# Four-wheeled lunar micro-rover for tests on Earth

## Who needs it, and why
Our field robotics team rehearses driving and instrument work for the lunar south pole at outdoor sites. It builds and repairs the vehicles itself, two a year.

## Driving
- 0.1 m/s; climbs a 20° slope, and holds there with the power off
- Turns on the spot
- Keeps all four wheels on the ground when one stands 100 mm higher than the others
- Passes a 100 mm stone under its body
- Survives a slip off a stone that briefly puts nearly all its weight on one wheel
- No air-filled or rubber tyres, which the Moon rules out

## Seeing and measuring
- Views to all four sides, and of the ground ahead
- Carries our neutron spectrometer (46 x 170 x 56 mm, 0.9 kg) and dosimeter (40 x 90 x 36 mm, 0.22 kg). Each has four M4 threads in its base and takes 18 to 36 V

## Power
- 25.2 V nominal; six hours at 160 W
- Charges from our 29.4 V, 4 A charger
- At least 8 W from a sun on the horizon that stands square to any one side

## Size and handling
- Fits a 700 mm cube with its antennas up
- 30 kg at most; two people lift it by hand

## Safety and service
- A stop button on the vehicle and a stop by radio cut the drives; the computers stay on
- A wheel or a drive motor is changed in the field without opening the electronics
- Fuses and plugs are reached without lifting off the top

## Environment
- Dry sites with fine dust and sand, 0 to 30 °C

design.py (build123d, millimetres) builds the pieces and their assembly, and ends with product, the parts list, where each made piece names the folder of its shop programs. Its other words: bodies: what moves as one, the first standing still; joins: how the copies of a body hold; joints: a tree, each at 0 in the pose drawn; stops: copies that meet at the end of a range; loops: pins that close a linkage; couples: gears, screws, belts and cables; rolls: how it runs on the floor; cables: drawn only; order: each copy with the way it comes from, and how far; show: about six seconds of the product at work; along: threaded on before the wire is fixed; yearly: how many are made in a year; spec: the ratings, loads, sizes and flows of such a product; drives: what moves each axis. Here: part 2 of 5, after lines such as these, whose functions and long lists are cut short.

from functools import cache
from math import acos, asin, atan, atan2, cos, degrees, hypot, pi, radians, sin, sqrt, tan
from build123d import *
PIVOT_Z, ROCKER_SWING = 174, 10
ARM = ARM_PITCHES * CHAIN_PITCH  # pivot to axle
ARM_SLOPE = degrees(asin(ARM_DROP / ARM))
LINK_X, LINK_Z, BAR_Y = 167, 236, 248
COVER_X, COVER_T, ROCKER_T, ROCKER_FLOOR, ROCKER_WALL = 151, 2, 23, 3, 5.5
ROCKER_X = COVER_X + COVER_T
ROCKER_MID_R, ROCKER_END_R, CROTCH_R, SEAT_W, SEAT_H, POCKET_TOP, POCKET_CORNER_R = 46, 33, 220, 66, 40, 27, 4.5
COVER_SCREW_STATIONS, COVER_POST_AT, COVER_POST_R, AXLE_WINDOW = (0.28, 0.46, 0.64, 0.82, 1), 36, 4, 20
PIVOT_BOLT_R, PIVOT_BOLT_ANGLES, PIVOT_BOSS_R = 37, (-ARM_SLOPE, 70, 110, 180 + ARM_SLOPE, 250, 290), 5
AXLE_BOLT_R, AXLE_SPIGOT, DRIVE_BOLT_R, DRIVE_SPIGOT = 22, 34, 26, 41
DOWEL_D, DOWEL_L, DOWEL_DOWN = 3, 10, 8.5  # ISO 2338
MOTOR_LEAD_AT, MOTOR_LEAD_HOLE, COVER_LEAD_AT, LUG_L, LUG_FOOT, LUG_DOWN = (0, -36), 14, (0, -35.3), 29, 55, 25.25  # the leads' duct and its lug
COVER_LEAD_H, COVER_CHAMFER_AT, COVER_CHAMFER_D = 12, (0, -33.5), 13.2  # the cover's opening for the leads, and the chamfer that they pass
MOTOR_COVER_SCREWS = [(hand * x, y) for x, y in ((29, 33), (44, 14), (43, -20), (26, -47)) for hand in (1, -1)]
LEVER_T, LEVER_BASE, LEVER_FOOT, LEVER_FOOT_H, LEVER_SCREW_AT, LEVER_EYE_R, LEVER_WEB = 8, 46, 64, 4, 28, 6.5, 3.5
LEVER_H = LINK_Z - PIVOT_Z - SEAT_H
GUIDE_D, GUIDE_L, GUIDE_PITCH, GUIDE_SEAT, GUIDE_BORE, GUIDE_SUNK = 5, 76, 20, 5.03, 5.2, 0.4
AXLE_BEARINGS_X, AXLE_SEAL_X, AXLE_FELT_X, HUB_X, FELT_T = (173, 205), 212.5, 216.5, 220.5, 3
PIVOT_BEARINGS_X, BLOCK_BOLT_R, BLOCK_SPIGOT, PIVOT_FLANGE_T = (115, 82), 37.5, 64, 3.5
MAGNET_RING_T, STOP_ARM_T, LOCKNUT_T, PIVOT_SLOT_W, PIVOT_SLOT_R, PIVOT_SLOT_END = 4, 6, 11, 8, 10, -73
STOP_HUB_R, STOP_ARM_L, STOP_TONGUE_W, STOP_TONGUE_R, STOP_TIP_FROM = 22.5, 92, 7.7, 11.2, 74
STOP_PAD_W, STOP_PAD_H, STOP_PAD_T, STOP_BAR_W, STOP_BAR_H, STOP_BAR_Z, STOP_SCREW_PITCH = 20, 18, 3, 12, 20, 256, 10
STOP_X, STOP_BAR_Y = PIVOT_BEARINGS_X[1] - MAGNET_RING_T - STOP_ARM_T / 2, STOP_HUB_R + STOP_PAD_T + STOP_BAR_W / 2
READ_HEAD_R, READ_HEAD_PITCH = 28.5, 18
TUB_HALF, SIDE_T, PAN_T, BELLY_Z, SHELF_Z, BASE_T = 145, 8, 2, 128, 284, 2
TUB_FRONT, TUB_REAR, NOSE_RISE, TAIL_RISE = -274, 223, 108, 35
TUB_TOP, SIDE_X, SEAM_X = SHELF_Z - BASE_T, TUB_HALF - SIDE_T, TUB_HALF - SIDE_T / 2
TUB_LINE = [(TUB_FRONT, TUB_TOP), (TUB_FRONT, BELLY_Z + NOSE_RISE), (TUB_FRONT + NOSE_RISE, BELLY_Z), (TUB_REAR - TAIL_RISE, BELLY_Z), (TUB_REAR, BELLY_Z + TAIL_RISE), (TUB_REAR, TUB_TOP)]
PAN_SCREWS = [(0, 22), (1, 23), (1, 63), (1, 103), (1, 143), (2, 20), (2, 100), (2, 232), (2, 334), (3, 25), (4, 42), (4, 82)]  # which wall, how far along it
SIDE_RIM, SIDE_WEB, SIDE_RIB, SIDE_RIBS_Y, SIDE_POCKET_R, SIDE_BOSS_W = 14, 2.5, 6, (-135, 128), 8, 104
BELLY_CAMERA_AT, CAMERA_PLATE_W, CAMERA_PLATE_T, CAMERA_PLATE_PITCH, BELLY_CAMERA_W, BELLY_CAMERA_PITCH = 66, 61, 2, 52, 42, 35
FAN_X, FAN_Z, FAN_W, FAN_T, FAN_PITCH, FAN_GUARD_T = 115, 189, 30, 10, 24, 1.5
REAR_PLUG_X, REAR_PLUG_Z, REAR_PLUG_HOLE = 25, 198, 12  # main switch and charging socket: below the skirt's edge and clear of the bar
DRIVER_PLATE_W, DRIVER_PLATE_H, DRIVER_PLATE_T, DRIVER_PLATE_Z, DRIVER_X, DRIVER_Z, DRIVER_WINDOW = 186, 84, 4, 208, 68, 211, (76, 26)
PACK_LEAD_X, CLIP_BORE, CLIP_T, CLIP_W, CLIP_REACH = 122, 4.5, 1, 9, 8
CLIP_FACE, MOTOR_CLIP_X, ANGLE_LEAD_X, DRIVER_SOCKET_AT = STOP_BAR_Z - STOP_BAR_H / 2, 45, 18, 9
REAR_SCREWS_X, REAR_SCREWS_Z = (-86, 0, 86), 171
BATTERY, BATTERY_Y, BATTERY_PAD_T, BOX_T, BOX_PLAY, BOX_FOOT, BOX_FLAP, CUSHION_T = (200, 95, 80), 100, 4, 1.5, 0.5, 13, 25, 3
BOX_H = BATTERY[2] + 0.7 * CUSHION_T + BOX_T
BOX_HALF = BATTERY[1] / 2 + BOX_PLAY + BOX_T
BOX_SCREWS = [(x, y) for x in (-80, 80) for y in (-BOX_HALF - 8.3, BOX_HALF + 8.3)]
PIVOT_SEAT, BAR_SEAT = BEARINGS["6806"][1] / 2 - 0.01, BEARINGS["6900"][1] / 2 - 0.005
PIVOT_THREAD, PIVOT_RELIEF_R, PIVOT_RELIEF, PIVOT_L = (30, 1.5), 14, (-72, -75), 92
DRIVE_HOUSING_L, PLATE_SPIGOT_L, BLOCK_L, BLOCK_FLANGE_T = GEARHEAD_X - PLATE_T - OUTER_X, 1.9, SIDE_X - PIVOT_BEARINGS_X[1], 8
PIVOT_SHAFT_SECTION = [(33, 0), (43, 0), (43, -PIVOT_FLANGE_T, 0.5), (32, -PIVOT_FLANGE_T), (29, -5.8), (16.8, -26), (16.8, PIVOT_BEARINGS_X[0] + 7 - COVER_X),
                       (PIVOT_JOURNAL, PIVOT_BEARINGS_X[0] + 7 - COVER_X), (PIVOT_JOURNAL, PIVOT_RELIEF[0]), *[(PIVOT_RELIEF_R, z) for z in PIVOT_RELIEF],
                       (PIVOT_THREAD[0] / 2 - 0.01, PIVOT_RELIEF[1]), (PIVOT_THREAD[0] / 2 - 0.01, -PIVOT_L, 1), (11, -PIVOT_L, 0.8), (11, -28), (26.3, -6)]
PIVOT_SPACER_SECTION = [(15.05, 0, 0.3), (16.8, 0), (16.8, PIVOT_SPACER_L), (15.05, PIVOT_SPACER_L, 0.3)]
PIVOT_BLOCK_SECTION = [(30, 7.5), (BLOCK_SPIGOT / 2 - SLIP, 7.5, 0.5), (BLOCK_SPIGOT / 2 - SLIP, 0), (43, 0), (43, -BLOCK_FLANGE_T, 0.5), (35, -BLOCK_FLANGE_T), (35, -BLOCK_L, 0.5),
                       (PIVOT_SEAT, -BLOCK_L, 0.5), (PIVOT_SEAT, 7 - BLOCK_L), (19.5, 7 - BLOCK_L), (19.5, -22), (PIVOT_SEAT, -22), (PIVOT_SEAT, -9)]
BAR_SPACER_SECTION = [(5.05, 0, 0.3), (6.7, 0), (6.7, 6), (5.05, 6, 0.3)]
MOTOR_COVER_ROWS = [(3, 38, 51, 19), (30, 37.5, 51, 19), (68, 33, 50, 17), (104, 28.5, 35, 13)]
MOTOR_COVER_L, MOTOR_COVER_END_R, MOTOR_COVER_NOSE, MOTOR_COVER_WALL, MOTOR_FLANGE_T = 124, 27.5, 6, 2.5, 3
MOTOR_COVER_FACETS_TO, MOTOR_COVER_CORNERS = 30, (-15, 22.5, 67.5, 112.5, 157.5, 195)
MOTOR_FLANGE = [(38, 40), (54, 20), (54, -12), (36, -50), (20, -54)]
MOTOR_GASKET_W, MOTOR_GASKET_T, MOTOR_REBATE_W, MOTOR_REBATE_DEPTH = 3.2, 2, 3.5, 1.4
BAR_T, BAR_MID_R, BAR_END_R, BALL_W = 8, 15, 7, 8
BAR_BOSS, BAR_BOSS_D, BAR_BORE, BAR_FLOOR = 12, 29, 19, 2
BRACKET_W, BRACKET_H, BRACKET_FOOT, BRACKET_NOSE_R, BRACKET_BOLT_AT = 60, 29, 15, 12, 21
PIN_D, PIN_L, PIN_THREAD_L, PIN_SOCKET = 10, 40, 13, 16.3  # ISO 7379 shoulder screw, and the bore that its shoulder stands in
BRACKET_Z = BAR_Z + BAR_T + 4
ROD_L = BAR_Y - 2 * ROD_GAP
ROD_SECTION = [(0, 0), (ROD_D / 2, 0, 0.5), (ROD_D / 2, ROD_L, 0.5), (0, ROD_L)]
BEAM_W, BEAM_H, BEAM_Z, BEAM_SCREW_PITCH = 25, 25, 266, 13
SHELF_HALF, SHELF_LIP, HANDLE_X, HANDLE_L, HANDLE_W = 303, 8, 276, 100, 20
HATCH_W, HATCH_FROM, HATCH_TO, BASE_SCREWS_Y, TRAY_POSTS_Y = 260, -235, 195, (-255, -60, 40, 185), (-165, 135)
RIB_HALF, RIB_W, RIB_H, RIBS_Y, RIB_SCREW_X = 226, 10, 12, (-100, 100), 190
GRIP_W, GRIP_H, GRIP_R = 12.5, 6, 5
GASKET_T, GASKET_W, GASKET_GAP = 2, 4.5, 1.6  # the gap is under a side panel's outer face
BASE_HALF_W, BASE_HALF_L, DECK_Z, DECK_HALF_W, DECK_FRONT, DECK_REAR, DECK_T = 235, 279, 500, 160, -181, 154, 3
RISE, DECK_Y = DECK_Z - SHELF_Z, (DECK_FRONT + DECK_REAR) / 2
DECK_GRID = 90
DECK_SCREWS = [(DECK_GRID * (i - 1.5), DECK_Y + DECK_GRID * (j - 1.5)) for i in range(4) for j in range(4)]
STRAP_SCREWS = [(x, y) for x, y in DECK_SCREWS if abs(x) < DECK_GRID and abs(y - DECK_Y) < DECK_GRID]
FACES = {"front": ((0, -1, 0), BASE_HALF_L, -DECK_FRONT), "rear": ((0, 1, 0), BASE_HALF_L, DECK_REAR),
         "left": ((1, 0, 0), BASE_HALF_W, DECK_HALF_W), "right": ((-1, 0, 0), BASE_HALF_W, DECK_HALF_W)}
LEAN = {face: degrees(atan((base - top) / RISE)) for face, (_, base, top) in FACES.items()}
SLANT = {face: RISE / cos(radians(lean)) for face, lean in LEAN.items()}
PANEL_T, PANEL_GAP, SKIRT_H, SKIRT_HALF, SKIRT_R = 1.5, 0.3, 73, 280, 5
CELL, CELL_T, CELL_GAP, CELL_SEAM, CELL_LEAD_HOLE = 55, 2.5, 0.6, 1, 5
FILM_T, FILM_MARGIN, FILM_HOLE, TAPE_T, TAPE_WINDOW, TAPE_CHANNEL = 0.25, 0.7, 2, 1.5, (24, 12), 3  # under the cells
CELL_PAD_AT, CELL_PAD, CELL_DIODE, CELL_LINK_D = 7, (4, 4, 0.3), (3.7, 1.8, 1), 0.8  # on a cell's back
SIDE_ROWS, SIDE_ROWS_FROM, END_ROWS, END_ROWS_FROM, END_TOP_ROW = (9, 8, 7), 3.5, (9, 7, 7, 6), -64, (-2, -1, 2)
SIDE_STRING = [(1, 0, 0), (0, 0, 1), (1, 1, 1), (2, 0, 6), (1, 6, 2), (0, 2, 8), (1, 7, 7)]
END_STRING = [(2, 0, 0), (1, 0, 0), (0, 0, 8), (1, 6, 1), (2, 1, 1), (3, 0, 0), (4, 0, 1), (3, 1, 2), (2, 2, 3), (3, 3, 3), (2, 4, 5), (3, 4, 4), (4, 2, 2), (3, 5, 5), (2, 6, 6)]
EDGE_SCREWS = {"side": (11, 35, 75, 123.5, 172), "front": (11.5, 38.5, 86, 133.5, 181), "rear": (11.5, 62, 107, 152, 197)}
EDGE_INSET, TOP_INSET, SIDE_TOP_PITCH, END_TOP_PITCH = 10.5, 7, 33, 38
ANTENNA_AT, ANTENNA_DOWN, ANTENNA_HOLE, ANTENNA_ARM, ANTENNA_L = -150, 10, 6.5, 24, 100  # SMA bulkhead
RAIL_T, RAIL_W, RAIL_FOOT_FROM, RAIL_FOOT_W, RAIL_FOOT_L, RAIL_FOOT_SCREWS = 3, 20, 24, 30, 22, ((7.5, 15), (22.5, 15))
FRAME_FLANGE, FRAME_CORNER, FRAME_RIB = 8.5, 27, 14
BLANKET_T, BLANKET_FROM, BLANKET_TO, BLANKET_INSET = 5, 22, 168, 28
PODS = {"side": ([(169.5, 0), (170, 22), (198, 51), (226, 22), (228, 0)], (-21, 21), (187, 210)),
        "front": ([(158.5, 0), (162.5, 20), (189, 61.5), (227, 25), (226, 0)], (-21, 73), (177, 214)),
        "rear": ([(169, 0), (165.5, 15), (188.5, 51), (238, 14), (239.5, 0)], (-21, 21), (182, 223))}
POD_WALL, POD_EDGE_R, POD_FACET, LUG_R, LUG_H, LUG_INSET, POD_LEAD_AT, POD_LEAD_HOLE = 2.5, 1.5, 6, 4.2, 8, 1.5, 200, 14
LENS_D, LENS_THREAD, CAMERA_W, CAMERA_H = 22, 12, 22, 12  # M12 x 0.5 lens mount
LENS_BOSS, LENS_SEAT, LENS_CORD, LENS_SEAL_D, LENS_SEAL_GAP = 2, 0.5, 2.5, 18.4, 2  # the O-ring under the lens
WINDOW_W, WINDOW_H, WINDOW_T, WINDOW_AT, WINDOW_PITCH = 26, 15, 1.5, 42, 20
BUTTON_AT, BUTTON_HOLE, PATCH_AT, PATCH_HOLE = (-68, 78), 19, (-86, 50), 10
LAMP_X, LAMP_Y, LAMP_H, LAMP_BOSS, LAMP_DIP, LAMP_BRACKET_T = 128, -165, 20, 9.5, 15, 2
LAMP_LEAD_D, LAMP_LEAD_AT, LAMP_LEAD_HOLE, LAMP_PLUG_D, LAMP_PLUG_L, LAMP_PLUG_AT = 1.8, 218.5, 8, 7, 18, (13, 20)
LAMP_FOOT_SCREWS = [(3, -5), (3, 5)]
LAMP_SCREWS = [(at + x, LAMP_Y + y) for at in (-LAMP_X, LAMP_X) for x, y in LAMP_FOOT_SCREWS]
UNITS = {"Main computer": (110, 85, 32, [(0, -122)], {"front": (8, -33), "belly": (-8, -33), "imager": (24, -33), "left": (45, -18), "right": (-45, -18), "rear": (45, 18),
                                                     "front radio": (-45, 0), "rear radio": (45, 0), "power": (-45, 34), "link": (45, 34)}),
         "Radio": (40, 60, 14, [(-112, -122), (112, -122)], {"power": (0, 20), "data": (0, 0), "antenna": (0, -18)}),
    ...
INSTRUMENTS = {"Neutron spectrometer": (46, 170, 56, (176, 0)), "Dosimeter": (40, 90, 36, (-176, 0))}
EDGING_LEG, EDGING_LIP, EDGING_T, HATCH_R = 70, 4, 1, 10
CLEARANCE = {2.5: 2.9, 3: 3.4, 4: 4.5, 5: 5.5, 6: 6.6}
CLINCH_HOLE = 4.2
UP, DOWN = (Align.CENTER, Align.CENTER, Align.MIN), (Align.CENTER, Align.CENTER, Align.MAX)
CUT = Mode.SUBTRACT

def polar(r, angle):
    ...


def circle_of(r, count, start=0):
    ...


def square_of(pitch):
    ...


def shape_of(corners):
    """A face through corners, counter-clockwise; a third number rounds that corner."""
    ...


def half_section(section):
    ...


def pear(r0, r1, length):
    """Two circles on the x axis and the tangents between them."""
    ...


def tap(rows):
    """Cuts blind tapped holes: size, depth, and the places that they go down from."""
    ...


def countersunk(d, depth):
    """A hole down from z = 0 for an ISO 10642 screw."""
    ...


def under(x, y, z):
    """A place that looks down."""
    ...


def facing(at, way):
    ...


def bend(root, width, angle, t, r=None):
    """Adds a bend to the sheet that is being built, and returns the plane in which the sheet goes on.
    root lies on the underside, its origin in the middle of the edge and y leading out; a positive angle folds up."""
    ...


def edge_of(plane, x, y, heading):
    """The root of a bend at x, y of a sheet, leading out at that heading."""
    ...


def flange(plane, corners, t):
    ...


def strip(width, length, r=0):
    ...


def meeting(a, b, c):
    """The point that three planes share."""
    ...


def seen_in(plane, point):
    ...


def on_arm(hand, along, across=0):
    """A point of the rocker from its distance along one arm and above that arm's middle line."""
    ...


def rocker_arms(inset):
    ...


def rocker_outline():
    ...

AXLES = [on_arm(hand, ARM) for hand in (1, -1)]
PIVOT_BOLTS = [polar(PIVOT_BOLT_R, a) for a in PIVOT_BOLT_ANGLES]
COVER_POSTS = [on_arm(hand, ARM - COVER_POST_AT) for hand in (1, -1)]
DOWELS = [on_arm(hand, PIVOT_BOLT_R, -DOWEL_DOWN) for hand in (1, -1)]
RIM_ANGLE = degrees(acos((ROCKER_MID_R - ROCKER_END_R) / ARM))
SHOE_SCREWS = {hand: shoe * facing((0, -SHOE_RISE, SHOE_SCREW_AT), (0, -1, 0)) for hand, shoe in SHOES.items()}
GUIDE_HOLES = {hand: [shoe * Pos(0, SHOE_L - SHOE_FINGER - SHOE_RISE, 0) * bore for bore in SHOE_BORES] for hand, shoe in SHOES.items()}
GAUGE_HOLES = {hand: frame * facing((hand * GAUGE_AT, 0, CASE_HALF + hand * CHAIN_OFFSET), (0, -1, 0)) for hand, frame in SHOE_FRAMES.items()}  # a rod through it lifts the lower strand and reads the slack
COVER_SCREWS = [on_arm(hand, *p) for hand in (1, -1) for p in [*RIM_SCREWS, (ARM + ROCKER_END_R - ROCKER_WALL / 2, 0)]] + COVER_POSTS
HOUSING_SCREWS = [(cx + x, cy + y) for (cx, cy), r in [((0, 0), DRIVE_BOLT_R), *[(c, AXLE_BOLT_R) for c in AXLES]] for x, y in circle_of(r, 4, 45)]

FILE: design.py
ROCKER_TAPS = {"inside": [(2.5, 5, [under(x, y, 0) for x, y in COVER_SCREWS]), (4, 12, [under(x, y, 0) for x, y in PIVOT_BOLTS])],
               "outside": [(3, 5, [Pos(x, y, ROCKER_T) for x, y in MOTOR_COVER_SCREWS])],
               "top": [(4, 9, [facing((x, SEAT_H, LINK_X - (BALL_W + LEVER_T) / 2 - ROCKER_X), (0, 1, 0)) for x in (-LEVER_SCREW_AT, LEVER_SCREW_AT)])]}
LEVER_SCREWS = [facing((x, LEVER_FOOT_H, LEVER_T / 2), (0, 1, 0)) for x in (-LEVER_SCREW_AT, LEVER_SCREW_AT)]


def rocker_pocket():
    """The chain case. The lug under the sprocket keeps the motor's leads out of it"""
    lug = [(LUG_L, -LUG_DOWN), (LUG_FOOT, -ROCKER_MID_R)]
    with BuildSketch() as pocket:
        add(rocker_arms(ROCKER_WALL))
        with Locations((0, POCKET_TOP)):
            Rectangle(2 * ARM, 30, align=(Align.CENTER, Align.MIN), mode=CUT)
        add(shape_of([(0, -LUG_DOWN / cos(radians(ARM_SLOPE))), *[on_arm(1, *p) for p in lug], *[on_arm(-1, *p) for p in lug[::-1]]]), mode=CUT)
        offset(amount=-POCKET_CORNER_R)
        offset(amount=POCKET_CORNER_R)
        for hand in (1, -1):
            with Locations(on_arm(hand, PIVOT_BOLT_R, -DOWEL_DOWN / 2)):
                SlotCenterToCenter(DOWEL_DOWN, 2 * PIVOT_BOSS_R, rotation=90 - hand * ARM_SLOPE, mode=CUT)
        with Locations(*COVER_POSTS):
            Circle(COVER_POST_R, mode=CUT)
    return pocket.sketch


def arm_height(hole):
    """From a place on an arm's lower edge to its upper edge."""
    up = Vector(*polar(1, 90 - (1 if hole.position.X > 0 else -1) * (90 - RIM_ANGLE + ARM_SLOPE)))
    return (hole.position.dot(up) - ROCKER_MID_R) / Plane(hole).z_dir.dot(up)


def make_rocker():
    floor = ROCKER_T - ROCKER_FLOOR
    with BuildPart() as rocker:
        extrude(rocker_outline(), amount=ROCKER_T)
        extrude(rocker_pocket(), amount=floor, mode=CUT)
        Hole(DRIVE_SPIGOT / 2)
        with Locations(*AXLES):
            Hole(AXLE_SPIGOT / 2)
        with Locations(MOTOR_LEAD_AT):
            Hole(MOTOR_LEAD_HOLE / 2)
        with Locations(*DOWELS):
            Hole(DOWEL_D / 2, depth=DOWEL_L - 2)
        with Locations(*[under(x, y, floor) for x, y in HOUSING_SCREWS]):
            add(countersunk(4, ROCKER_FLOOR), mode=CUT)
        with Locations(*SHOE_SCREWS.values()):
            add(countersunk(4, ROCKER_WALL + 1), mode=CUT)
        with Locations(*GUIDE_HOLES[1], *GUIDE_HOLES[-1]):
            Cylinder(GUIDE_SEAT / 2, 2 * ROCKER_MID_R, align=DOWN, mode=CUT)
        with Locations(*GAUGE_HOLES.values()):
            Cylinder(6 / 2, ROCKER_WALL + 1, align=DOWN, mode=CUT)  # M6
        for rows in ROCKER_TAPS.values():
            tap(rows)
    return rocker.part


def cover_lead_opening():
    """It leaves the gasket a land on the lug above it, and the pivot's flange one below its flat"""
    with BuildSketch() as opening:
        with Locations(COVER_LEAD_AT):
            Circle(MOTOR_LEAD_HOLE / 2)
            with Locations((0, MOTOR_LEAD_HOLE / 2 - COVER_LEAD_H)):
                Rectangle(MOTOR_LEAD_HOLE, MOTOR_LEAD_HOLE, align=(Align.CENTER, Align.MAX), mode=CUT)
    return opening.sketch


def rocker_cover_blank():
    with BuildSketch() as blank:
        add(rocker_outline())
        add(cover_lead_opening(), mode=CUT)
        for d, places in ((AXLE_WINDOW, AXLES), (CLEARANCE[4], PIVOT_BOLTS), (CLEARANCE[3], DOWELS)):
            with Locations(*places):
                Circle(d / 2, mode=CUT)
    return blank.sketch


def make_rocker_cover():
    """Bedded in liquid gasket"""
    with BuildPart() as cover:
        extrude(rocker_cover_blank(), amount=COVER_T)
        with Locations(*COVER_SCREWS):
            Hole(CLEARANCE[2.5] / 2)
        with Locations(COVER_CHAMFER_AT):
            Cone(COVER_CHAMFER_D / 2, COVER_CHAMFER_D / 2 - COVER_T, COVER_T, align=UP, mode=CUT)
    return cover.part


def lever_profile():
    flank = LEVER_BASE / 2
    with BuildSketch() as profile:
        Rectangle(LEVER_FOOT, LEVER_FOOT_H, align=(Align.CENTER, Align.MIN))
        Polygon((-flank, LEVER_FOOT_H), (flank, LEVER_FOOT_H), (3, LEVER_H + 4), (-3, LEVER_H + 4), align=None)
        with Locations((0, LEVER_H)):
            Circle(LEVER_EYE_R)
        for hand in (1, -1):
            add(shape_of([(hand * LEVER_WEB / 2, LEVER_FOOT_H, 1.6), (hand * (flank - 5.5), LEVER_FOOT_H, 1.6), (hand * LEVER_WEB / 2, LEVER_H - 1.5, 1.6)]), mode=CUT)
    return profile.sketch


def make_rocker_lever():
    with BuildPart() as lever:
        extrude(lever_profile(), amount=LEVER_T)
        with Locations((0, LEVER_H)):
            Hole(5 / 2)  # M5
        with Locations(*LEVER_SCREWS):
            Cylinder(CLEARANCE[4] / 2, LEVER_FOOT_H, align=DOWN, mode=CUT)
    return lever.part


def arcs_between(r, marks, z):
    return [Edge.make_three_point_arc(*[(*polar(r, a), z) for a in (a0, (a0 + a1) / 2, a1)]) for a0, a1 in zip(marks, marks[1:])]


def motor_cover_section(row, wall):
    """A crown over a keel, so far inside the skin. Near the flange the crown has the flats of an octagon; further out it is round."""
    z, crown, depth, keel = row
    flats, z, (x, y) = z <= MOTOR_COVER_FACETS_TO, z if z > MOTOR_FLANGE_T else 0, polar(crown - wall, MOTOR_COVER_CORNERS[0])
    corners = [(-x, y), (wall / 2 - keel, wall - depth), (keel - wall / 2, wall - depth), (x, y)]
    if flats:
        corners = [(crown - wall, y), *[polar((crown - wall) / cos(pi / 8), a) for a in MOTOR_COVER_CORNERS[1:-1]], (wall - crown, y), *corners[1:3], (crown - wall, y)]
    lines = [Edge.make_line((*a, z), (*b, z)) for a, b in zip(corners, corners[1:])]
    return Wire(lines if flats else arcs_between(crown - wall, MOTOR_COVER_CORNERS, z) + lines)


def motor_cover_mouth(wider):
    return Face(motor_cover_section(MOTOR_COVER_ROWS[0], MOTOR_COVER_WALL - wider))


def motor_cover_body(wall):
    """The keel fades into the round nose."""
    nose_at, nose_r = MOTOR_COVER_L - MOTOR_COVER_NOSE, MOTOR_COVER_END_R - wall
    wires = [motor_cover_section(row, wall) for row in MOTOR_COVER_ROWS]
    wires.append(Wire(arcs_between(nose_r, (*MOTOR_COVER_CORNERS, 245, 295, 345), nose_at)))
    with BuildPart() as body:
        add(Solid.make_loft(wires, ruled=True))
        with Locations((0, 0, nose_at)):
            Cylinder(nose_r, MOTOR_COVER_NOSE - wall, align=UP)
        fillet(body.edges().sort_by(Axis.Z)[-1], 3 - wall)
    return body.part


def make_motor_cover():
    with BuildPart() as cover:
        extrude(shape_of([(*p, 4) for p in MOTOR_FLANGE] + [(-x, y, 4) for x, y in MOTOR_FLANGE[::-1]]), amount=MOTOR_FLANGE_T)
        add(motor_cover_body(0))
        add(motor_cover_body(MOTOR_COVER_WALL), mode=CUT)
        with Locations(*MOTOR_COVER_SCREWS):
            Hole(CLEARANCE[3] / 2, depth=MOTOR_FLANGE_T + 1)
        extrude(motor_cover_mouth(MOTOR_REBATE_W), amount=MOTOR_REBATE_DEPTH, dir=(0, 0, 1), mode=CUT)
    return cover.part


def make_motor_gasket():
    """Closed-cell foam in the cover's rebate, squeezed by 30% when the flange seats"""
    with BuildPart() as gasket:
        extrude(motor_cover_mouth(MOTOR_GASKET_W), amount=MOTOR_GASKET_T, dir=(0, 0, 1))
        extrude(motor_cover_mouth(0), amount=MOTOR_GASKET_T, dir=(0, 0, 1), mode=CUT)
    return gasket.part


# ---------------------------------------------------------------- pivot

def pivot_slot(hand):
    """For one of the stop arm's two tongues; open at the shaft's end."""
    with BuildSketch(Plane((0, hand * PIVOT_SLOT_R, PIVOT_SLOT_END - 10), x_dir=(0, 0, 1), z_dir=(0, hand, 0))) as slot:
        SlotCenterToCenter(20, PIVOT_SLOT_W)
    return slot.sketch


def make_pivot_shaft():
    with BuildPart() as shaft:
        revolve(half_section(PIVOT_SHAFT_SECTION), Axis.Z)
        with Locations(*[under(x, y, -PIVOT_FLANGE_T) for x, y in PIVOT_BOLTS]):
            add(countersunk(4, PIVOT_FLANGE_T), mode=CUT)
        with Locations(*DOWELS):
            Hole(DOWEL_D / 2)
        for hand in (1, -1):
            extrude(pivot_slot(hand), amount=6, mode=CUT)
    return shaft.part


def make_pivot_spacer():
    """As long as the block's shoulders are apart, so that the locknut clamps the inner rings and not the balls."""
    with BuildPart() as spacer:
        revolve(half_section(PIVOT_SPACER_SECTION), Axis.Z)
    return spacer.part


BLOCK_BOLTS = circle_of(BLOCK_BOLT_R, 6)
READ_HEAD_SCREWS = [(x, -READ_HEAD_R) for x in (-READ_HEAD_PITCH / 2, READ_HEAD_PITCH / 2)]
BLOCK_TAPS = [(3, 7, [under(x, y, -BLOCK_L) for x, y in READ_HEAD_SCREWS])]


def make_pivot_block():
    with BuildPart() as block:
        revolve(half_section(PIVOT_BLOCK_SECTION), Axis.Z)
        with Locations(*BLOCK_BOLTS):
            Hole(4 / 2)  # M4
        tap(BLOCK_TAPS)
    return block.part


def make_pivot_felt():
    with BuildPart() as felt:
        Cylinder(42, FELT_T, align=UP)
        Hole(33)
    return felt.part


def make_stop_arm():
    """It tapers by the rocker's swing, so that a flank lies flat on its pad; its tip is as wide as the pad."""
    with BuildPart() as arm:
        with BuildSketch():
            add(pear(STOP_HUB_R, STOP_HUB_R - STOP_ARM_L * sin(radians(ROCKER_SWING)), STOP_ARM_L).rotate(Axis.Z, 90))
            Circle(PIVOT_THREAD[0] / 2 + 0.2, mode=CUT)
            with PolarLocations(STOP_TONGUE_R, 2, 90):
                Rectangle(5, STOP_TONGUE_W, align=(Align.MIN, Align.CENTER))
        extrude(amount=STOP_ARM_T)
        with BuildSketch(level((STOP_ARM_T - STOP_PAD_W) / 2)):
            add(pear(STOP_HUB_R, STOP_HUB_R - STOP_ARM_L * sin(radians(ROCKER_SWING)), STOP_ARM_L).rotate(Axis.Z, 90))
            with Locations((0, STOP_TIP_FROM)):
                Rectangle(60, 60, align=(Align.CENTER, Align.MIN), mode=Mode.INTERSECT)
        extrude(amount=STOP_PAD_W)
    return arm.part


MOTOR_LEADS_X = [at + x for at in (-MOTOR_CLIP_X, MOTOR_CLIP_X) for x in (-DRIVER_SOCKET_AT, DRIVER_SOCKET_AT)]
CLIP_SCREWS_X = [x + CLIP_REACH for x in (-PACK_LEAD_X, *MOTOR_LEADS_X, -ANGLE_LEAD_X, ANGLE_LEAD_X)]
STOP_BAR_TAPS = [(4, 10, [facing((hand * SIDE_X, 0, z), (hand, 0, 0)) for hand in (1, -1) for z in (-STOP_SCREW_PITCH / 2, STOP_SCREW_PITCH / 2)]),
                 (3, 6, [under(x, 0, -STOP_BAR_H / 2) for x in CLIP_SCREWS_X])]


def make_stop_bar():
    """Across the tub; it carries a pad for each rocker and the cable clips."""
    with BuildPart() as bar:
        Box(2 * SIDE_X, STOP_BAR_W, STOP_BAR_H)
        tap(STOP_BAR_TAPS)
    return bar.part


def make_stop_pad():
    with BuildPart() as pad:
        Box(STOP_PAD_W, STOP_PAD_H, STOP_PAD_T, align=UP)
    return pad.part


# ---------------------------------------------------------------- differential

BRACKET_BOLTS = [facing((x, TUB_REAR - BAR_Y, BEAM_Z - BRACKET_Z), (0, -1, 0)) for x in (-BRACKET_BOLT_AT, BRACKET_BOLT_AT)]
ROD_TAPS = [(5, 18, [under(0, 0, 0), Pos(0, 0, ROD_L)])]
BEAM_BOLTS = [facing((x, BEAM_W / 2, 0), (0, 1, 0)) for x in (-BRACKET_BOLT_AT, BRACKET_BOLT_AT)]
BEAM_TAPS = [(4, 10, [facing((hand * SIDE_X, y, z), (hand, 0, 0)) for hand in (1, -1) for y, z in square_of(BEAM_SCREW_PITCH)])]


def bar_outline():
    with BuildSketch() as outline:
        for turn in (0, 180):
            add(pear(BAR_MID_R, BAR_END_R, LINK_X).rotate(Axis.Z, turn))
    return outline.sketch


def make_differential_bar():
    with BuildPart() as bar:
        extrude(bar_outline(), amount=BAR_T)
        Cylinder(BAR_BOSS_D / 2, BAR_BOSS, align=DOWN)
        with Locations(under(0, 0, -BAR_BOSS)):
            CounterBoreHole(BAR_BORE / 2, BAR_SEAT, BAR_BOSS + BAR_T - BAR_FLOOR)
        with Locations((-LINK_X, 0), (LINK_X, 0)):
            Hole(5 / 2)  # M5
    return bar.part


def bracket_outline():
    back, half, nose = TUB_REAR - BAR_Y, BRACKET_W / 2, BRACKET_NOSE_R
    side = [(half, back), (half, back + BRACKET_FOOT, 2), (nose, back + BRACKET_FOOT, 4.5), (nose, nose, nose - 1)]
    return shape_of(side + [(-p[0], *p[1:]) for p in side[::-1]])


def make_bar_bracket():
    with BuildPart() as bracket:
        extrude(bracket_outline(), amount=BRACKET_H)
        with Locations(under(0, 0, 0)):
            CounterBoreHole(8 / 2, PIN_D / 2, PIN_SOCKET)  # M8
        with Locations(*BRACKET_BOLTS):
            Cylinder(6 / 2, BRACKET_FOOT, align=DOWN, mode=CUT)  # M6
    return bracket.part


def make_bar_spacer():
    with BuildPart() as spacer:
        revolve(half_section(BAR_SPACER_SECTION), Axis.Z)
    return spacer.part


def make_link_rod():
    with BuildPart() as rod:
        revolve(half_section(ROD_SECTION), Axis.Z)
        tap(ROD_TAPS)
    return rod.part


def make_cross_beam():
    with BuildPart() as beam:
        Box(2 * SIDE_X, BEAM_W, BEAM_H)
        with Locations(*BEAM_BOLTS):
            Hole(CLEARANCE[6] / 2)
        tap(BEAM_TAPS)
    return beam.part


# ---------------------------------------------------------------- tub

def tub_wall(wall, along, x=0):
    """A place on the outside of one of the belly pan's five walls, looking out."""
    a, b = (Vector(0, *p) for p in TUB_LINE[wall:wall + 2])
    way = (b - a).normalized()
    return Plane(a + way * along + Vector(x, 0, 0), x_dir=(1, 0, 0), z_dir=way.cross(Vector(1, 0, 0))).location


def rear_wall(x, z):
    return tub_wall(4, z - TUB_LINE[4][1], x)


def belly(x, y):
    return tub_wall(2, y - TUB_LINE[2][0], x)


def tub_profile(inset, r):
    """The tub's side view, so far inside the pan's skin, with corners of radius r."""
    (front, _), (_, knee), (toe, floor), (heel, _), (rear, calf), _ = TUB_LINE
    slide = inset * tan(radians(22.5))
    return [(front + inset, TUB_TOP), (front + inset, knee + slide, r), (toe + slide, floor + inset, r), (heel - slide, floor + inset, r), (rear - inset, calf + slide, r), (rear - inset, TUB_TOP)]


BELLY_CAMERA = tub_wall(1, BELLY_CAMERA_AT)
FANS = [rear_wall(x, FAN_Z) for x in (FAN_X, -FAN_X)]
BEAM_Y = TUB_REAR - PAN_T - BEAM_W / 2
BEAM_SCREWS = [(BEAM_Y + y, BEAM_Z + z) for y, z in square_of(BEAM_SCREW_PITCH)]
STOP_SCREWS = [(y, STOP_BAR_Z + z) for y in (-STOP_BAR_Y, STOP_BAR_Y) for z in (-STOP_SCREW_PITCH / 2, STOP_SCREW_PITCH / 2)]
BATTERY_SCREWS = [belly(x, at + y) for at in (-BATTERY_Y, BATTERY_Y) for x, y in BOX_SCREWS]


def make_belly_pan():
    with BuildPart() as pan:
        with BuildSketch(Plane.YZ):
            add(shape_of(tub_profile(0, 2 * PAN_T)))
            add(shape_of(tub_profile(PAN_T, PAN_T)), mode=CUT)
        extrude(amount=TUB_HALF, both=True)
        holes = [(CLEARANCE[3], [tub_wall(*at, x) for at in PAN_SCREWS for x in (-SEAM_X, SEAM_X)] + BATTERY_SCREWS + [rear_wall(x, REAR_SCREWS_Z) for x in REAR_SCREWS_X]),
                 (CLEARANCE[6], [rear_wall(x, BEAM_Z) for x in (-BRACKET_BOLT_AT, BRACKET_BOLT_AT)]),
                 (FAN_W - 4, FANS), (CLEARANCE[3], [fan * Pos(p) for fan in FANS for p in square_of(FAN_PITCH)]),
                 (REAR_PLUG_HOLE + 0.2, [rear_wall(x, REAR_PLUG_Z) for x in (-REAR_PLUG_X, REAR_PLUG_X)]),
                 (CLINCH_HOLE, [BELLY_CAMERA * Pos(p) for p in square_of(CAMERA_PLATE_PITCH)])]
        for d, places in holes:
            with Locations(*places):
                Hole(d / 2, depth=PAN_T + 0.5)
        with BuildSketch(Plane(BELLY_CAMERA)):
            RectangleRounded(BELLY_CAMERA_W + 2, BELLY_CAMERA_W + 2, 3)
        extrude(amount=-PAN_T, mode=CUT)
    return pan.part


def side_pockets():
    """Four pockets between the rim, two ribs and the pads of pivot and beam"""
    inside = [(y, min(z, TUB_TOP - SIDE_RIM)) for y, z, *_ in tub_profile(PAN_T + SIDE_RIM, 1)]
    with BuildSketch() as pockets:
        add(shape_of(inside))
        for y, width in ((0, SIDE_BOSS_W), (BEAM_Y, BEAM_W + 4), *((y, SIDE_RIB) for y in SIDE_RIBS_Y)):
            with Locations((y, PIVOT_Z)):
                Rectangle(width, 300, mode=CUT)
        fillet(pockets.vertices(), SIDE_POCKET_R)
    return pockets.sketch


def side_screws(hand):
    return [facing((hand * SIDE_T, y, z), (hand, 0, 0)) for y, z in BEAM_SCREWS + STOP_SCREWS + [(y, PIVOT_Z + z) for y, z in BLOCK_BOLTS]]


def side_taps(hand):
    middle = hand * SIDE_T / 2
    return [(3, 7, [tub_wall(*at, middle) * Pos(0, 0, -PAN_T) for at in PAN_SCREWS]), (4, 9.5, [Pos(middle, y, TUB_TOP) for y in BASE_SCREWS_Y + TRAY_POSTS_Y + RIBS_Y])]


def side_outline():
    return Plane.YZ * shape_of(tub_profile(PAN_T, 3 * PAN_T))


def make_left_side_plate():
    with BuildPart() as plate:
        extrude(side_outline(), amount=SIDE_T)
        extrude(Plane.YZ * side_pockets(), amount=SIDE_T - SIDE_WEB, dir=(1, 0, 0), mode=CUT)
        with Locations(facing((0, 0, PIVOT_Z), (1, 0, 0))):
            Hole(BLOCK_SPIGOT / 2)
        with Locations(*side_screws(1)):
            add(countersunk(4, SIDE_T), mode=CUT)
        tap(side_taps(1))
    return plate.part


def make_right_side_plate():
    return mirror(make_left_side_plate(), Plane.YZ)


BELLY_CAMERA_SCREWS = square_of(BELLY_CAMERA_PITCH)


def make_camera_plate():
    with BuildPart() as plate:
        with BuildSketch():
            RectangleRounded(CAMERA_PLATE_W, CAMERA_PLATE_W, 2)
            Circle(12.5, mode=CUT)
            with Locations(*square_of(CAMERA_PLATE_PITCH)):
                Circle(CLEARANCE[3] / 2, mode=CUT)
            with Locations(*BELLY_CAMERA_SCREWS):
                Circle(CLEARANCE[2.5] / 2, mode=CUT)
        extrude(amount=CAMERA_PLATE_T)
    return plate.part

def ear_holes(unit):
    length, width = UNITS[unit][:2]
    return [(x, y) for x in (-length / 2 - 4.5, length / 2 + 4.5) for y in ((0,) if length <= 56 else (6 - width / 2, width / 2 - 6))]


def make_driver_plate():
    with BuildPart() as plate:
        with BuildSketch():
            RectangleRounded(DRIVER_PLATE_W, DRIVER_PLATE_H, 3)
            with Locations(*[(x, REAR_SCREWS_Z - DRIVER_PLATE_Z) for x in REAR_SCREWS_X], *[(at + x, DRIVER_Z - DRIVER_PLATE_Z + y) for at in (-DRIVER_X, DRIVER_X) for y, x in ear_holes("Motor driver")]):
                Circle(3 / 2, mode=CUT)  # M3
            with Locations((0, REAR_PLUG_Z - DRIVER_PLATE_Z)):
                RectangleRounded(*DRIVER_WINDOW, 6, mode=CUT)  # for the main switch and the charging socket
        extrude(amount=DRIVER_PLATE_T)
    return plate.part


def make_battery_pad():
    with BuildPart() as pad:
        with BuildSketch():
            RectangleRounded(BATTERY[0] + 4, 2 * (BOX_HALF + BOX_FOOT), 4)
            with Locations(*BOX_SCREWS):
                Circle(CLEARANCE[3] / 2, mode=CUT)
        extrude(amount=BATTERY_PAD_T)
    return pad.part


def make_battery_cushion():
    with BuildPart() as cushion:
        Box(BATTERY[0] - 20, BATTERY[1] - 15, CUSHION_T, align=UP)
    return cushion.part


def make_battery_box():
    top = Plane.XY.offset(BOX_H - BOX_T)
    half_l, half_w, length = BATTERY[0] / 2 + BOX_PLAY - BOX_T, BOX_HALF - 2 * BOX_T, BATTERY[0] - 8
    with BuildPart() as box:
        with BuildSketch(top):
            Rectangle(2 * half_l, 2 * half_w)
        extrude(amount=BOX_T)
        for heading in (90, 270):
            wall = bend(edge_of(top, *polar(half_w, heading), heading), length, -90, BOX_T)
            flange(wall, strip(length, BOX_H - 4 * BOX_T), BOX_T)
            foot = bend(edge_of(wall, 0, BOX_H - 4 * BOX_T, 90), length, 90, BOX_T)
            flange(foot, strip(length, BOX_FOOT - BOX_T, 3), BOX_T)
        for heading in (0, 180):
            flap = bend(edge_of(top, *polar(half_l, heading), heading), 2 * half_w - 8, -90, BOX_T)
            flange(flap, strip(2 * half_w - 8, BOX_FLAP, 3), BOX_T)
        with Locations(*BOX_SCREWS):
            Hole(CLINCH_HOLE / 2, depth=2 * BOX_T)
    return box.part


# ---------------------------------------------------------------- pyramid

def face_plane(face, depth=0):
    """A panel's outer face: x to the right as seen from outside, y up the slope from the shelf."""
    out, base = Vector(FACES[face][0]), FACES[face][1]
    normal = out * cos(radians(LEAN[face])) + Vector(0, 0, sin(radians(LEAN[face])))
    return Plane(out * base + Vector(0, 0, SHELF_Z), x_dir=Vector(0, 0, 1).cross(out), z_dir=normal).offset(-depth)


def level(z):
    return Plane.XY.offset(z)


def side_edge(end, s):
    """Where a side panel's face meets that end's, s up the slope; the front is positive."""
    _, base, top = FACES[end]
    return (base + (top - base) * s / SLANT["right"]) * (1 if end == "front" else -1)


def end_edge(end, s):
    return BASE_HALF_W + (DECK_HALF_W - BASE_HALF_W) * s / SLANT[end]


def cell_rows(panel):
    if panel == "side":
        heights = [SIDE_ROWS_FROM + CELL * (k + 0.5) for k in range(len(SIDE_ROWS))]
        return [[((side_edge("front", s) + side_edge("rear", s)) / 2 + CELL * (i - (n - 1) / 2), s) for i in range(n)] for n, s in zip(SIDE_ROWS, heights)]
    rows = [[i - (n - 1) / 2 for i in range(n)] for n in END_ROWS] + [END_TOP_ROW]
    return [[(CELL * i, END_ROWS_FROM + CELL * (k + 0.5)) for i in row] for k, row in enumerate(rows)]


def cell_places(panel):
    return [p for row in cell_rows(panel) for p in row]


def cell_string(panel):
    rows, cells = cell_rows(panel), []
    for row, first, last in SIDE_STRING if panel == "side" else END_STRING:
        step = 1 if last >= first else -1
        cells += [rows[row][i] for i in range(first, last + step, step)]
    return cells


def string_pads(panel):
    """Each cell's two pads in the current's order; a cell is laid the way round that the string runs"""
    cells, pads = cell_string(panel), []
    for before, (u, s), after in zip(cells[:1] + cells, cells, cells[1:] + cells[-1:]):
        reach = CELL_PAD_AT if after[0] >= before[0] else -CELL_PAD_AT
        pads += [(u - reach, s), (u + reach, s)]
    return pads


def string_links(panel):
    """The corners of each link; between two cells that meet only at a corner it goes round, under their neighbour."""
    cells, pads, links = cell_string(panel), string_pads(panel), []
    for a, b, start, end in zip(cells, cells[1:], pads[1::2], pads[2::2]):
        (u, _), (_, s) = sorted((a, b), key=lambda cell: -cell[1])
        links.append([start, (u, s + CELL / 3), end] if hypot(b[0] - a[0], b[1] - a[1]) > 1.4 * CELL else [start, end])
    return links


def string_ends(panel):
    """The two pads under which a panel's leads pass in, potted in their holes with silicone"""
    pads = string_pads(panel)
    return [pads[0], pads[-1]]


def panel_screws(panel):
    if panel == "side":
        top = SLANT["right"] - TOP_INSET
        ends = (("front", -1), ("rear", 1))
        return ([(side_edge(end, s) + way * EDGE_INSET, s) for end, way in ends for s in (*EDGE_SCREWS["side"], top)]
                + [(side_edge(end, top) + way * (EDGE_INSET + k * SIDE_TOP_PITCH), top) for end, way in ends for k in range(1, 5)])
    top = SLANT[panel] - TOP_INSET
    return ([(hand * (end_edge(panel, s) - EDGE_INSET + 0.5), s) for hand in (1, -1) for s in EDGE_SCREWS[panel]] + [(END_TOP_PITCH * k, top) for k in range(-3, 5)])


def pod_at(panel):
    return -DECK_Y if panel == "side" else 0


def pod_lugs(panel):
    _, (left, right), heights = PODS[panel]
    return [(u, s) for u in (left + LUG_INSET, right - LUG_INSET) for s in heights]


def pod_leads(panel):
    return [(pod_at(panel), POD_LEAD_AT)] + ([(WINDOW_AT, POD_LEAD_AT)] if panel == "front" else [])


def panel_holes(panel):
    """Diameters, and where each is drilled."""
    holes = {CLEARANCE[2.5]: panel_screws(panel) + [(pod_at(panel) + u, s) for u, s in pod_lugs(panel)],
             CELL_LEAD_HOLE: string_ends(panel), POD_LEAD_HOLE: pod_leads(panel)}  # lead holes
    if panel != "side":
        holes[ANTENNA_HOLE] = [(ANTENNA_AT, SLANT[panel] - ANTENNA_DOWN)]
    if panel == "front":
        holes[LAMP_LEAD_HOLE] = [(x, LAMP_LEAD_AT) for x in (-LAMP_X, LAMP_X)]
    return holes


def panel_outline(panel):
    if panel == "side":
        face = face_plane("right")
        corner = lambda end, z: seen_in(face, meeting(face, face_plane(end, PANEL_T + PANEL_GAP), level(z)))
        return shape_of([corner("rear", SHELF_Z + GASKET_GAP), corner("front", SHELF_Z + GASKET_GAP), corner("front", DECK_Z), corner("rear", DECK_Z)])
    half = [(SKIRT_HALF, -SKIRT_H, SKIRT_R), (SHELF_HALF, 0, SKIRT_R), (BASE_HALF_W, 0, 2), (DECK_HALF_W, SLANT[panel])]
    return shape_of(half + [(-p[0], *p[1:]) for p in half[::-1]])


def solar_panel(panel):
    with BuildPart() as plate:
        extrude(panel_outline(panel), amount=-PANEL_T)
        for d, places in panel_holes(panel).items():
            with Locations(*places):
                Hole(d / 2)
    return plate.part


def make_side_panel():
    return solar_panel("side")


def make_front_panel():
    return solar_panel("front")


def make_rear_panel():
    return solar_panel("rear")


def cell_film(panel):
    """One unbroken sheet between a string and its panel; its holes keep the leads off the panel's edges"""
    with BuildPart() as film:
        with BuildSketch():
            with Locations(*cell_places(panel)):
                Rectangle(CELL + 2 * FILM_MARGIN, CELL + 2 * FILM_MARGIN)
            with Locations(*string_ends(panel)):
                Circle(FILM_HOLE / 2, mode=CUT)
        extrude(amount=FILM_T)
    return film.part


def make_side_film():
    return cell_film("side")


def make_end_film():
    return cell_film("end")


def cell_tape(panel):
    """Closed-cell mounting tape, with a window for each cell's joints and diode and a channel for each link.
    The seams between the cells are filled with silicone; a warm wire cuts a cell off it for repair"""
    with BuildPart() as tape:
        with BuildSketch():
            with Locations(*cell_places(panel)):
                Rectangle(CELL, CELL)
                RectangleRounded(*TAPE_WINDOW, 3, mode=CUT)
            for a, b in [run for link in string_links(panel) for run in zip(link, link[1:])]:
                with Locations((Vector(a) + Vector(b)) / 2):
                    Rectangle(hypot(b[0] - a[0], b[1] - a[1]) + TAPE_CHANNEL, TAPE_CHANNEL, rotation=degrees(atan2(b[1] - a[1], b[0] - a[0])), mode=CUT)
        extrude(amount=TAPE_T)
    return tape.part


def make_side_tape():
    return cell_tape("side")


def make_end_tape():
    return cell_tape("end")


def blanket(panel):
    """Foil-faced insulation inside a panel"""
    edges = [((side_edge("rear", s), side_edge("front", s)) if panel == "side" else (-end_edge(panel, s), end_edge(panel, s)), s) for s in (BLANKET_FROM, BLANKET_TO)]
    with BuildPart() as sheet:
        with BuildSketch():
            add(shape_of([(left + BLANKET_INSET, s, 4) for (left, _), s in edges[::-1]] + [(right - BLANKET_INSET, s, 4) for (_, right), s in edges]))
            with Locations(*string_ends(panel)):
                Circle(CELL_LEAD_HOLE / 2, mode=CUT)
        extrude(amount=-BLANKET_T)
    return sheet.part


def make_side_blanket():
    return blanket("side")


def make_front_blanket():
    return blanket("front")


def make_rear_blanket():
    return blanket("rear")


def panel_place(face):
    """The left panel is the right one turned over."""
    return face_plane(face).location * (Pos(0, 0, -PANEL_T) * Rot(0, 180, 0) if face == "left" else Location())


def on_face(face, u, s, out=0):
    """A place on a panel, looking out. On the sides u counts toward the front."""
    return face_plane(face).location * Pos(-u if face == "left" else u, s, out)


def panel_of(face):
    return "side" if face in ("left", "right") else face


def panel_screw_places(face):
    return [on_face(face, u, s) for u, s in panel_screws(panel_of(face))]


def rail_foot(end):
    """The root of the foot's bend on a right-hand rail, and the plane of the foot."""
    leg, way, turn = face_plane("right", PANEL_T), 1 if end == "front" else -1, 90 + LEAN["right"]
    u, s = seen_in(leg, meeting(leg, face_plane(end, PANEL_T), level(SHELF_Z)))
    u, setback = u - way * (RAIL_FOOT_FROM + RAIL_FOOT_W / 2), 2 * RAIL_T * tan(radians(turn / 2))
    root = edge_of(leg.offset(-RAIL_T), u, s + setback, 270)
    return root, Plane(leg.from_local_coords((u, s, 0)) + Vector(setback, 0, 0), x_dir=(0, -1, 0), z_dir=(0, 0, 1))


def rail_foot_screws(end):
    return [rail_foot(end)[1].from_local_coords((x - RAIL_FOOT_W / 2, y, 0)) for x, y in RAIL_FOOT_SCREWS]


def corner_rail(end, hand):
    """An angle inside the corner of two panels, with a foot; cut back where an antenna passes"""
    way, antenna = (1 if end == "front" else -1), (end, hand) in (("front", "right"), ("rear", "left"))
    side, across = face_plane("right", PANEL_T), face_plane(end, PANEL_T)
    low, high = (meeting(side, across, level(z)) for z in (SHELF_Z, DECK_Z))
    along, angle = (high - low).normalized(), side.z_dir.get_angle(across.z_dir)
    setback, length = 2 * RAIL_T * tan(radians(angle / 2)), (high - low).length
    start, stop = 6, length - (28 if antenna else 3)
    inward = along.cross(side.z_dir) * -way
    leg, (foot_root, _) = side.offset(-RAIL_T), rail_foot(end)

    def leg_point(plane, inward, d, z):
        base = low + inward * d
        return seen_in(plane, base + along * ((z - base.Z) / along.Z))

    fold = lambda t: low + inward * setback + along * t
    (fu, fs), half = seen_in(leg, foot_root.origin), way * RAIL_FOOT_W / 2
    with BuildPart() as rail:
        flange(leg, [leg_point(leg, inward, setback, SHELF_Z + 3), (fu + half + way * RAIL_T, leg_point(leg, inward, setback, SHELF_Z + 3)[1]), (fu + half + way * RAIL_T, fs + 2), (fu + half, fs + 2), (fu + half, fs),
                     (fu - half, fs), (fu - half, BLANKET_FROM - 1), leg_point(leg, inward, RAIL_W + 4, SHELF_Z + 19), leg_point(leg, inward, RAIL_W, SHELF_Z + 40),
                     leg_point(leg, inward, RAIL_W, DECK_Z - 0.5), leg_point(leg, inward, setback, DECK_Z - 0.5)], RAIL_T)
        root = Plane(fold((start + stop) / 2) - side.z_dir * RAIL_T, x_dir=(-inward).cross(side.z_dir), z_dir=side.z_dir)
        other = bend(root, stop - start, -angle, RAIL_T)
        top = (low + along * stop).Z if antenna else DECK_Z - 0.5
        points = [leg_point(other, other.y_dir, d, z) for d, z in ((RAIL_W, SHELF_Z + 5), (RAIL_W, top))]
        flange(other, sorted([(-(stop - start) / 2, 0), ((stop - start) / 2, 0)]) + sorted(points, reverse=True), RAIL_T)
        flange(bend(foot_root, RAIL_FOOT_W, -90 - LEAN["right"], RAIL_T), strip(RAIL_FOOT_W, RAIL_FOOT_L, 3), RAIL_T)
        with Locations(*rail_foot_screws(end)):
            Hole(3 / 2, depth=RAIL_T + 0.5)  # M3
        ends = [(u if (u > 0) == (way < 0) else -u, s) for u, s in panel_screws(end) if (u > 0) == ((hand == "left") == (way > 0))]
        near = [p for p in panel_screw_places("right") + [on_face(end, u, s) for u, s in ends] if (p.position - low).cross(along).length < RAIL_W]
        with Locations(*near):
            Cylinder(2.5 / 2, PANEL_T + RAIL_T + 0.2, align=DOWN, mode=CUT)  # M2.5
    return rail.part if hand == "right" else mirror(rail.part, Plane.YZ)


def make_front_right_rail():
    return corner_rail("front", "right")


def make_front_left_rail():
    return corner_rail("front", "left")


def make_rear_right_rail():
    return corner_rail("rear", "right")


def make_rear_left_rail():
    return corner_rail("rear", "left")


RAIL_SCREWS = [(hand * p.X, p.Y) for end in ("front", "rear") for p in rail_foot_screws(end) for hand in (1, -1)]
INSTRUMENT_SCREWS = {name: [(sx * (w / 2 - 7), sy * (l / 2 - 7)) for sx in (-1, 1) for sy in (-1, 1)] for name, (w, l, _, _) in INSTRUMENTS.items()}
RIB_SCREWS = [(x, y) for x in (-RIB_SCREW_X, RIB_SCREW_X) for y in RIBS_Y]
BASE_HALF = BASE_HALF_L - PANEL_T / cos(radians(LEAN["rear"])) - PANEL_GAP


def make_base_plate():
    """Floor of the pyramid and both shelves."""
    with BuildPart() as plate:
        with BuildSketch():
            Rectangle(2 * (SHELF_HALF - 2 * BASE_T), 2 * BASE_HALF)
            with Locations((0, (HATCH_FROM + HATCH_TO) / 2)):
                RectangleRounded(HATCH_W, HATCH_TO - HATCH_FROM, HATCH_R, mode=CUT)
            with Locations((-HANDLE_X, 0), (HANDLE_X, 0)):
                SlotOverall(HANDLE_L, HANDLE_W, rotation=90, mode=CUT)
            with Locations(*[(x, y) for x in (-SEAM_X, SEAM_X) for y in BASE_SCREWS_Y + TRAY_POSTS_Y + RIBS_Y], *RIB_SCREWS,
                           *[(at[0] + x, at[1] + y) for name, (*_, at) in INSTRUMENTS.items() for x, y in INSTRUMENT_SCREWS[name]]):
                Circle(CLEARANCE[4] / 2, mode=CUT)
            with Locations(*RAIL_SCREWS):
                Circle(CLEARANCE[3] / 2, mode=CUT)
        extrude(amount=BASE_T)
        for heading in (0, 180):
            lip = bend(edge_of(Plane.XY, *polar(SHELF_HALF - 2 * BASE_T, heading), heading), 2 * BASE_HALF, -90, BASE_T)
            flange(lip, strip(2 * BASE_HALF, SHELF_LIP - 2 * BASE_T), BASE_T)
    return plate.part


def make_shelf_rib():
    """Across the base plate, inside the hood: it takes the lift from the hand slots to the side plates"""
    with BuildPart() as rib:
        Box(2 * RIB_HALF, RIB_W, RIB_H, align=UP)
        for d, x in ((CLEARANCE[4], SEAM_X), (4, RIB_SCREW_X)):  # M4
            with Locations((-x, 0), (x, 0)):
                Hole(d / 2)
    return rib.part


def make_hand_grip():
    """Under a shelf, between the hand slot and the lip"""
    with BuildPart() as grip:
        extrude(Plane.XZ * shape_of([(0, 0), (GRIP_W, 0), (GRIP_W, -GRIP_H, 2), (0, -GRIP_H, GRIP_R)]), amount=HANDLE_L / 2, both=True)
    return grip.part


def make_hood_gasket():
    """The side panels stand on it and the end panels lean on it"""
    with BuildPart() as gasket:
        with BuildSketch():
            Rectangle(2 * BASE_HALF_W + 1, 2 * BASE_HALF)
            offset(amount=-GASKET_W, mode=CUT)
        extrude(amount=GASKET_T)
    return gasket.part


def make_top_frame():
    underside = level(DECK_Z - RAIL_T)
    roots, corners = [], []
    for face, heading in (("front", 270), ("left", 0), ("rear", 90), ("right", 180)):
        turn, lengthwise = 90 - LEAN[face], face in ("left", "right")
        reach = FACES[face][2] - PANEL_T / cos(radians(LEAN[face])) - 2 * RAIL_T * tan(radians(turn / 2))
        x, y = polar(reach, heading)
        root, width = edge_of(underside, x, y + DECK_Y * lengthwise, heading), (DECK_REAR - DECK_FRONT if lengthwise else 2 * DECK_HALF_W) - 2 * FRAME_CORNER
        roots.append((root, width, turn))
        corners += [seen_in(underside, root.from_local_coords((u, 0, 0))) for u in (width / 2, -width / 2)]
    with BuildPart() as frame:
        with BuildSketch(underside):
            add(shape_of(corners))
            with Locations(*[(DECK_GRID * i, DECK_Y + DECK_GRID * j) for i in (-1, 0, 1) for j in (-1, 0, 1) if i or j]):
                RectangleRounded(DECK_GRID - FRAME_RIB, DECK_GRID - FRAME_RIB, 8, mode=CUT)
            for p in DECK_SCREWS:
                with Locations(p):
                    Circle((CLEARANCE[3] if p in STRAP_SCREWS else 3) / 2, mode=CUT)  # M3
            with Locations(*LAMP_SCREWS):
                Circle(CLEARANCE[3] / 2, mode=CUT)  # room for their tips
        extrude(amount=RAIL_T)
        for root, width, turn in roots:
            flange(bend(root, width, -turn, RAIL_T), strip(width, FRAME_FLANGE, 2), RAIL_T)
        tops = [p for face in FACES for p in panel_screw_places(face) if p.position.Z > DECK_Z - 10]
        with Locations(*[p for p in tops if min(abs(p.position.X), abs(p.position.Y - DECK_Y)) < DECK_HALF_W - FRAME_CORNER]):
            Cylinder(2.5 / 2, PANEL_T + RAIL_T + 0.2, align=DOWN, mode=CUT)  # M2.5
    return frame.part


def make_deck():
    """The radiator."""
    with BuildPart() as deck:
        with BuildSketch():
            with Locations((0, DECK_Y)):
                RectangleRounded(2 * DECK_HALF_W, DECK_REAR - DECK_FRONT, 2)
            for d, places in ((CLEARANCE[3], DECK_SCREWS), (BUTTON_HOLE + 0.2, [BUTTON_AT]), (PATCH_HOLE + 0.2, [PATCH_AT]), (2.5, LAMP_SCREWS)):  # M2.5
                with Locations(*places):
                    Circle(d / 2, mode=CUT)
        extrude(amount=DECK_T)
    return deck.part


def make_lamp_bracket():
    t, width = LAMP_BRACKET_T, 18
    with BuildPart() as bracket:
        heel = t - LAMP_BOSS
        flange(Plane.XY, [(heel, -width / 2), (8, -width / 2, 3), (8, width / 2, 3), (heel, width / 2)], t)
        with Locations(*LAMP_FOOT_SCREWS):
            Hole(CLEARANCE[2.5] / 2)
        ear = bend(edge_of(Plane.XY, heel, 0, 180), width, 90, t)
        flange(ear, [(-width / 2, 0), (width / 2, 0), (4.5, LAMP_H + 2, 4), (-4.5, LAMP_H + 2, 4)], t)
        with Locations(facing((0, 0, LAMP_H), (1, 0, 0))):
            Hole(CLEARANCE[3] / 2)
    return bracket.part


# ---------------------------------------------------------------- camera pods

def pod_face(panel, u=0):
    """The middle of a pod's sloping face, looking out."""
    low, high = (Vector(u, *p) for p in PODS[panel][0][1:3])
    return Plane((low + high) / 2, x_dir=(1, 0, 0), z_dir=Vector(1, 0, 0).cross(high - low))


def pod(panel):
    side_view, (left, right), _ = PODS[panel]
    face = pod_face(panel)
    with BuildPart() as shell:
        extrude(Plane.YZ.offset(left) * shape_of(side_view), amount=right - left, dir=(1, 0, 0))
        for flank, out in ((left, -1), (right, 1)):  # a three-cornered facet along each upper edge
            nose, shoulder, heel = (Vector(flank - out * inset, *p) for inset, p in zip((0, POD_FACET, 0), side_view[2:]))
            split(bisect_by=Plane(nose, z_dir=(shoulder - nose).cross(heel - nose) * out), keep=Keep.TOP)
        base = shell.faces().sort_by(Axis.Z)[0]
        room = shell.part - offset(shell.part, -POD_WALL, openings=base, kind=Kind.INTERSECTION, mode=Mode.PRIVATE)
        fillet(shell.edges().filter_by(lambda e: e.center().Z > 1), POD_EDGE_R)
        add(room, mode=CUT)
        with Locations(*pod_lugs(panel)):
            Cylinder(LUG_R, LUG_H, align=UP)
            with Locations((0, 0, LUG_H)):
                Sphere(LUG_R)
            Cylinder(3.5 / 2, 6, align=UP, mode=CUT)  # for an M2.5 insert
        with Locations(face):
            Cylinder(LENS_D / 2 + 1.5, LENS_BOSS, align=UP)
            Hole(LENS_THREAD / 2 + 0.3, depth=POD_WALL + 1)
            with Locations((0, 0, LENS_SEAT)):
                Cylinder(LENS_SEAL_D / 2, LENS_BOSS, align=UP, mode=CUT)
        if panel == "front":
            for size, depth in ((0, WINDOW_T), (-5, POD_WALL + 1)):
                with BuildSketch(pod_face(panel, WINDOW_AT)):
                    with Locations((0, -WINDOW_PITCH / 2), (0, WINDOW_PITCH / 2)):
                        RectangleRounded(WINDOW_W + 0.6 + size, WINDOW_H + 0.6 + size, 2)
                extrude(amount=-depth, mode=CUT)
    return shell.part


def make_side_pod():
    return pod("side")


def make_front_pod():
    return pod("front")


def make_rear_pod():
    return pod("rear")
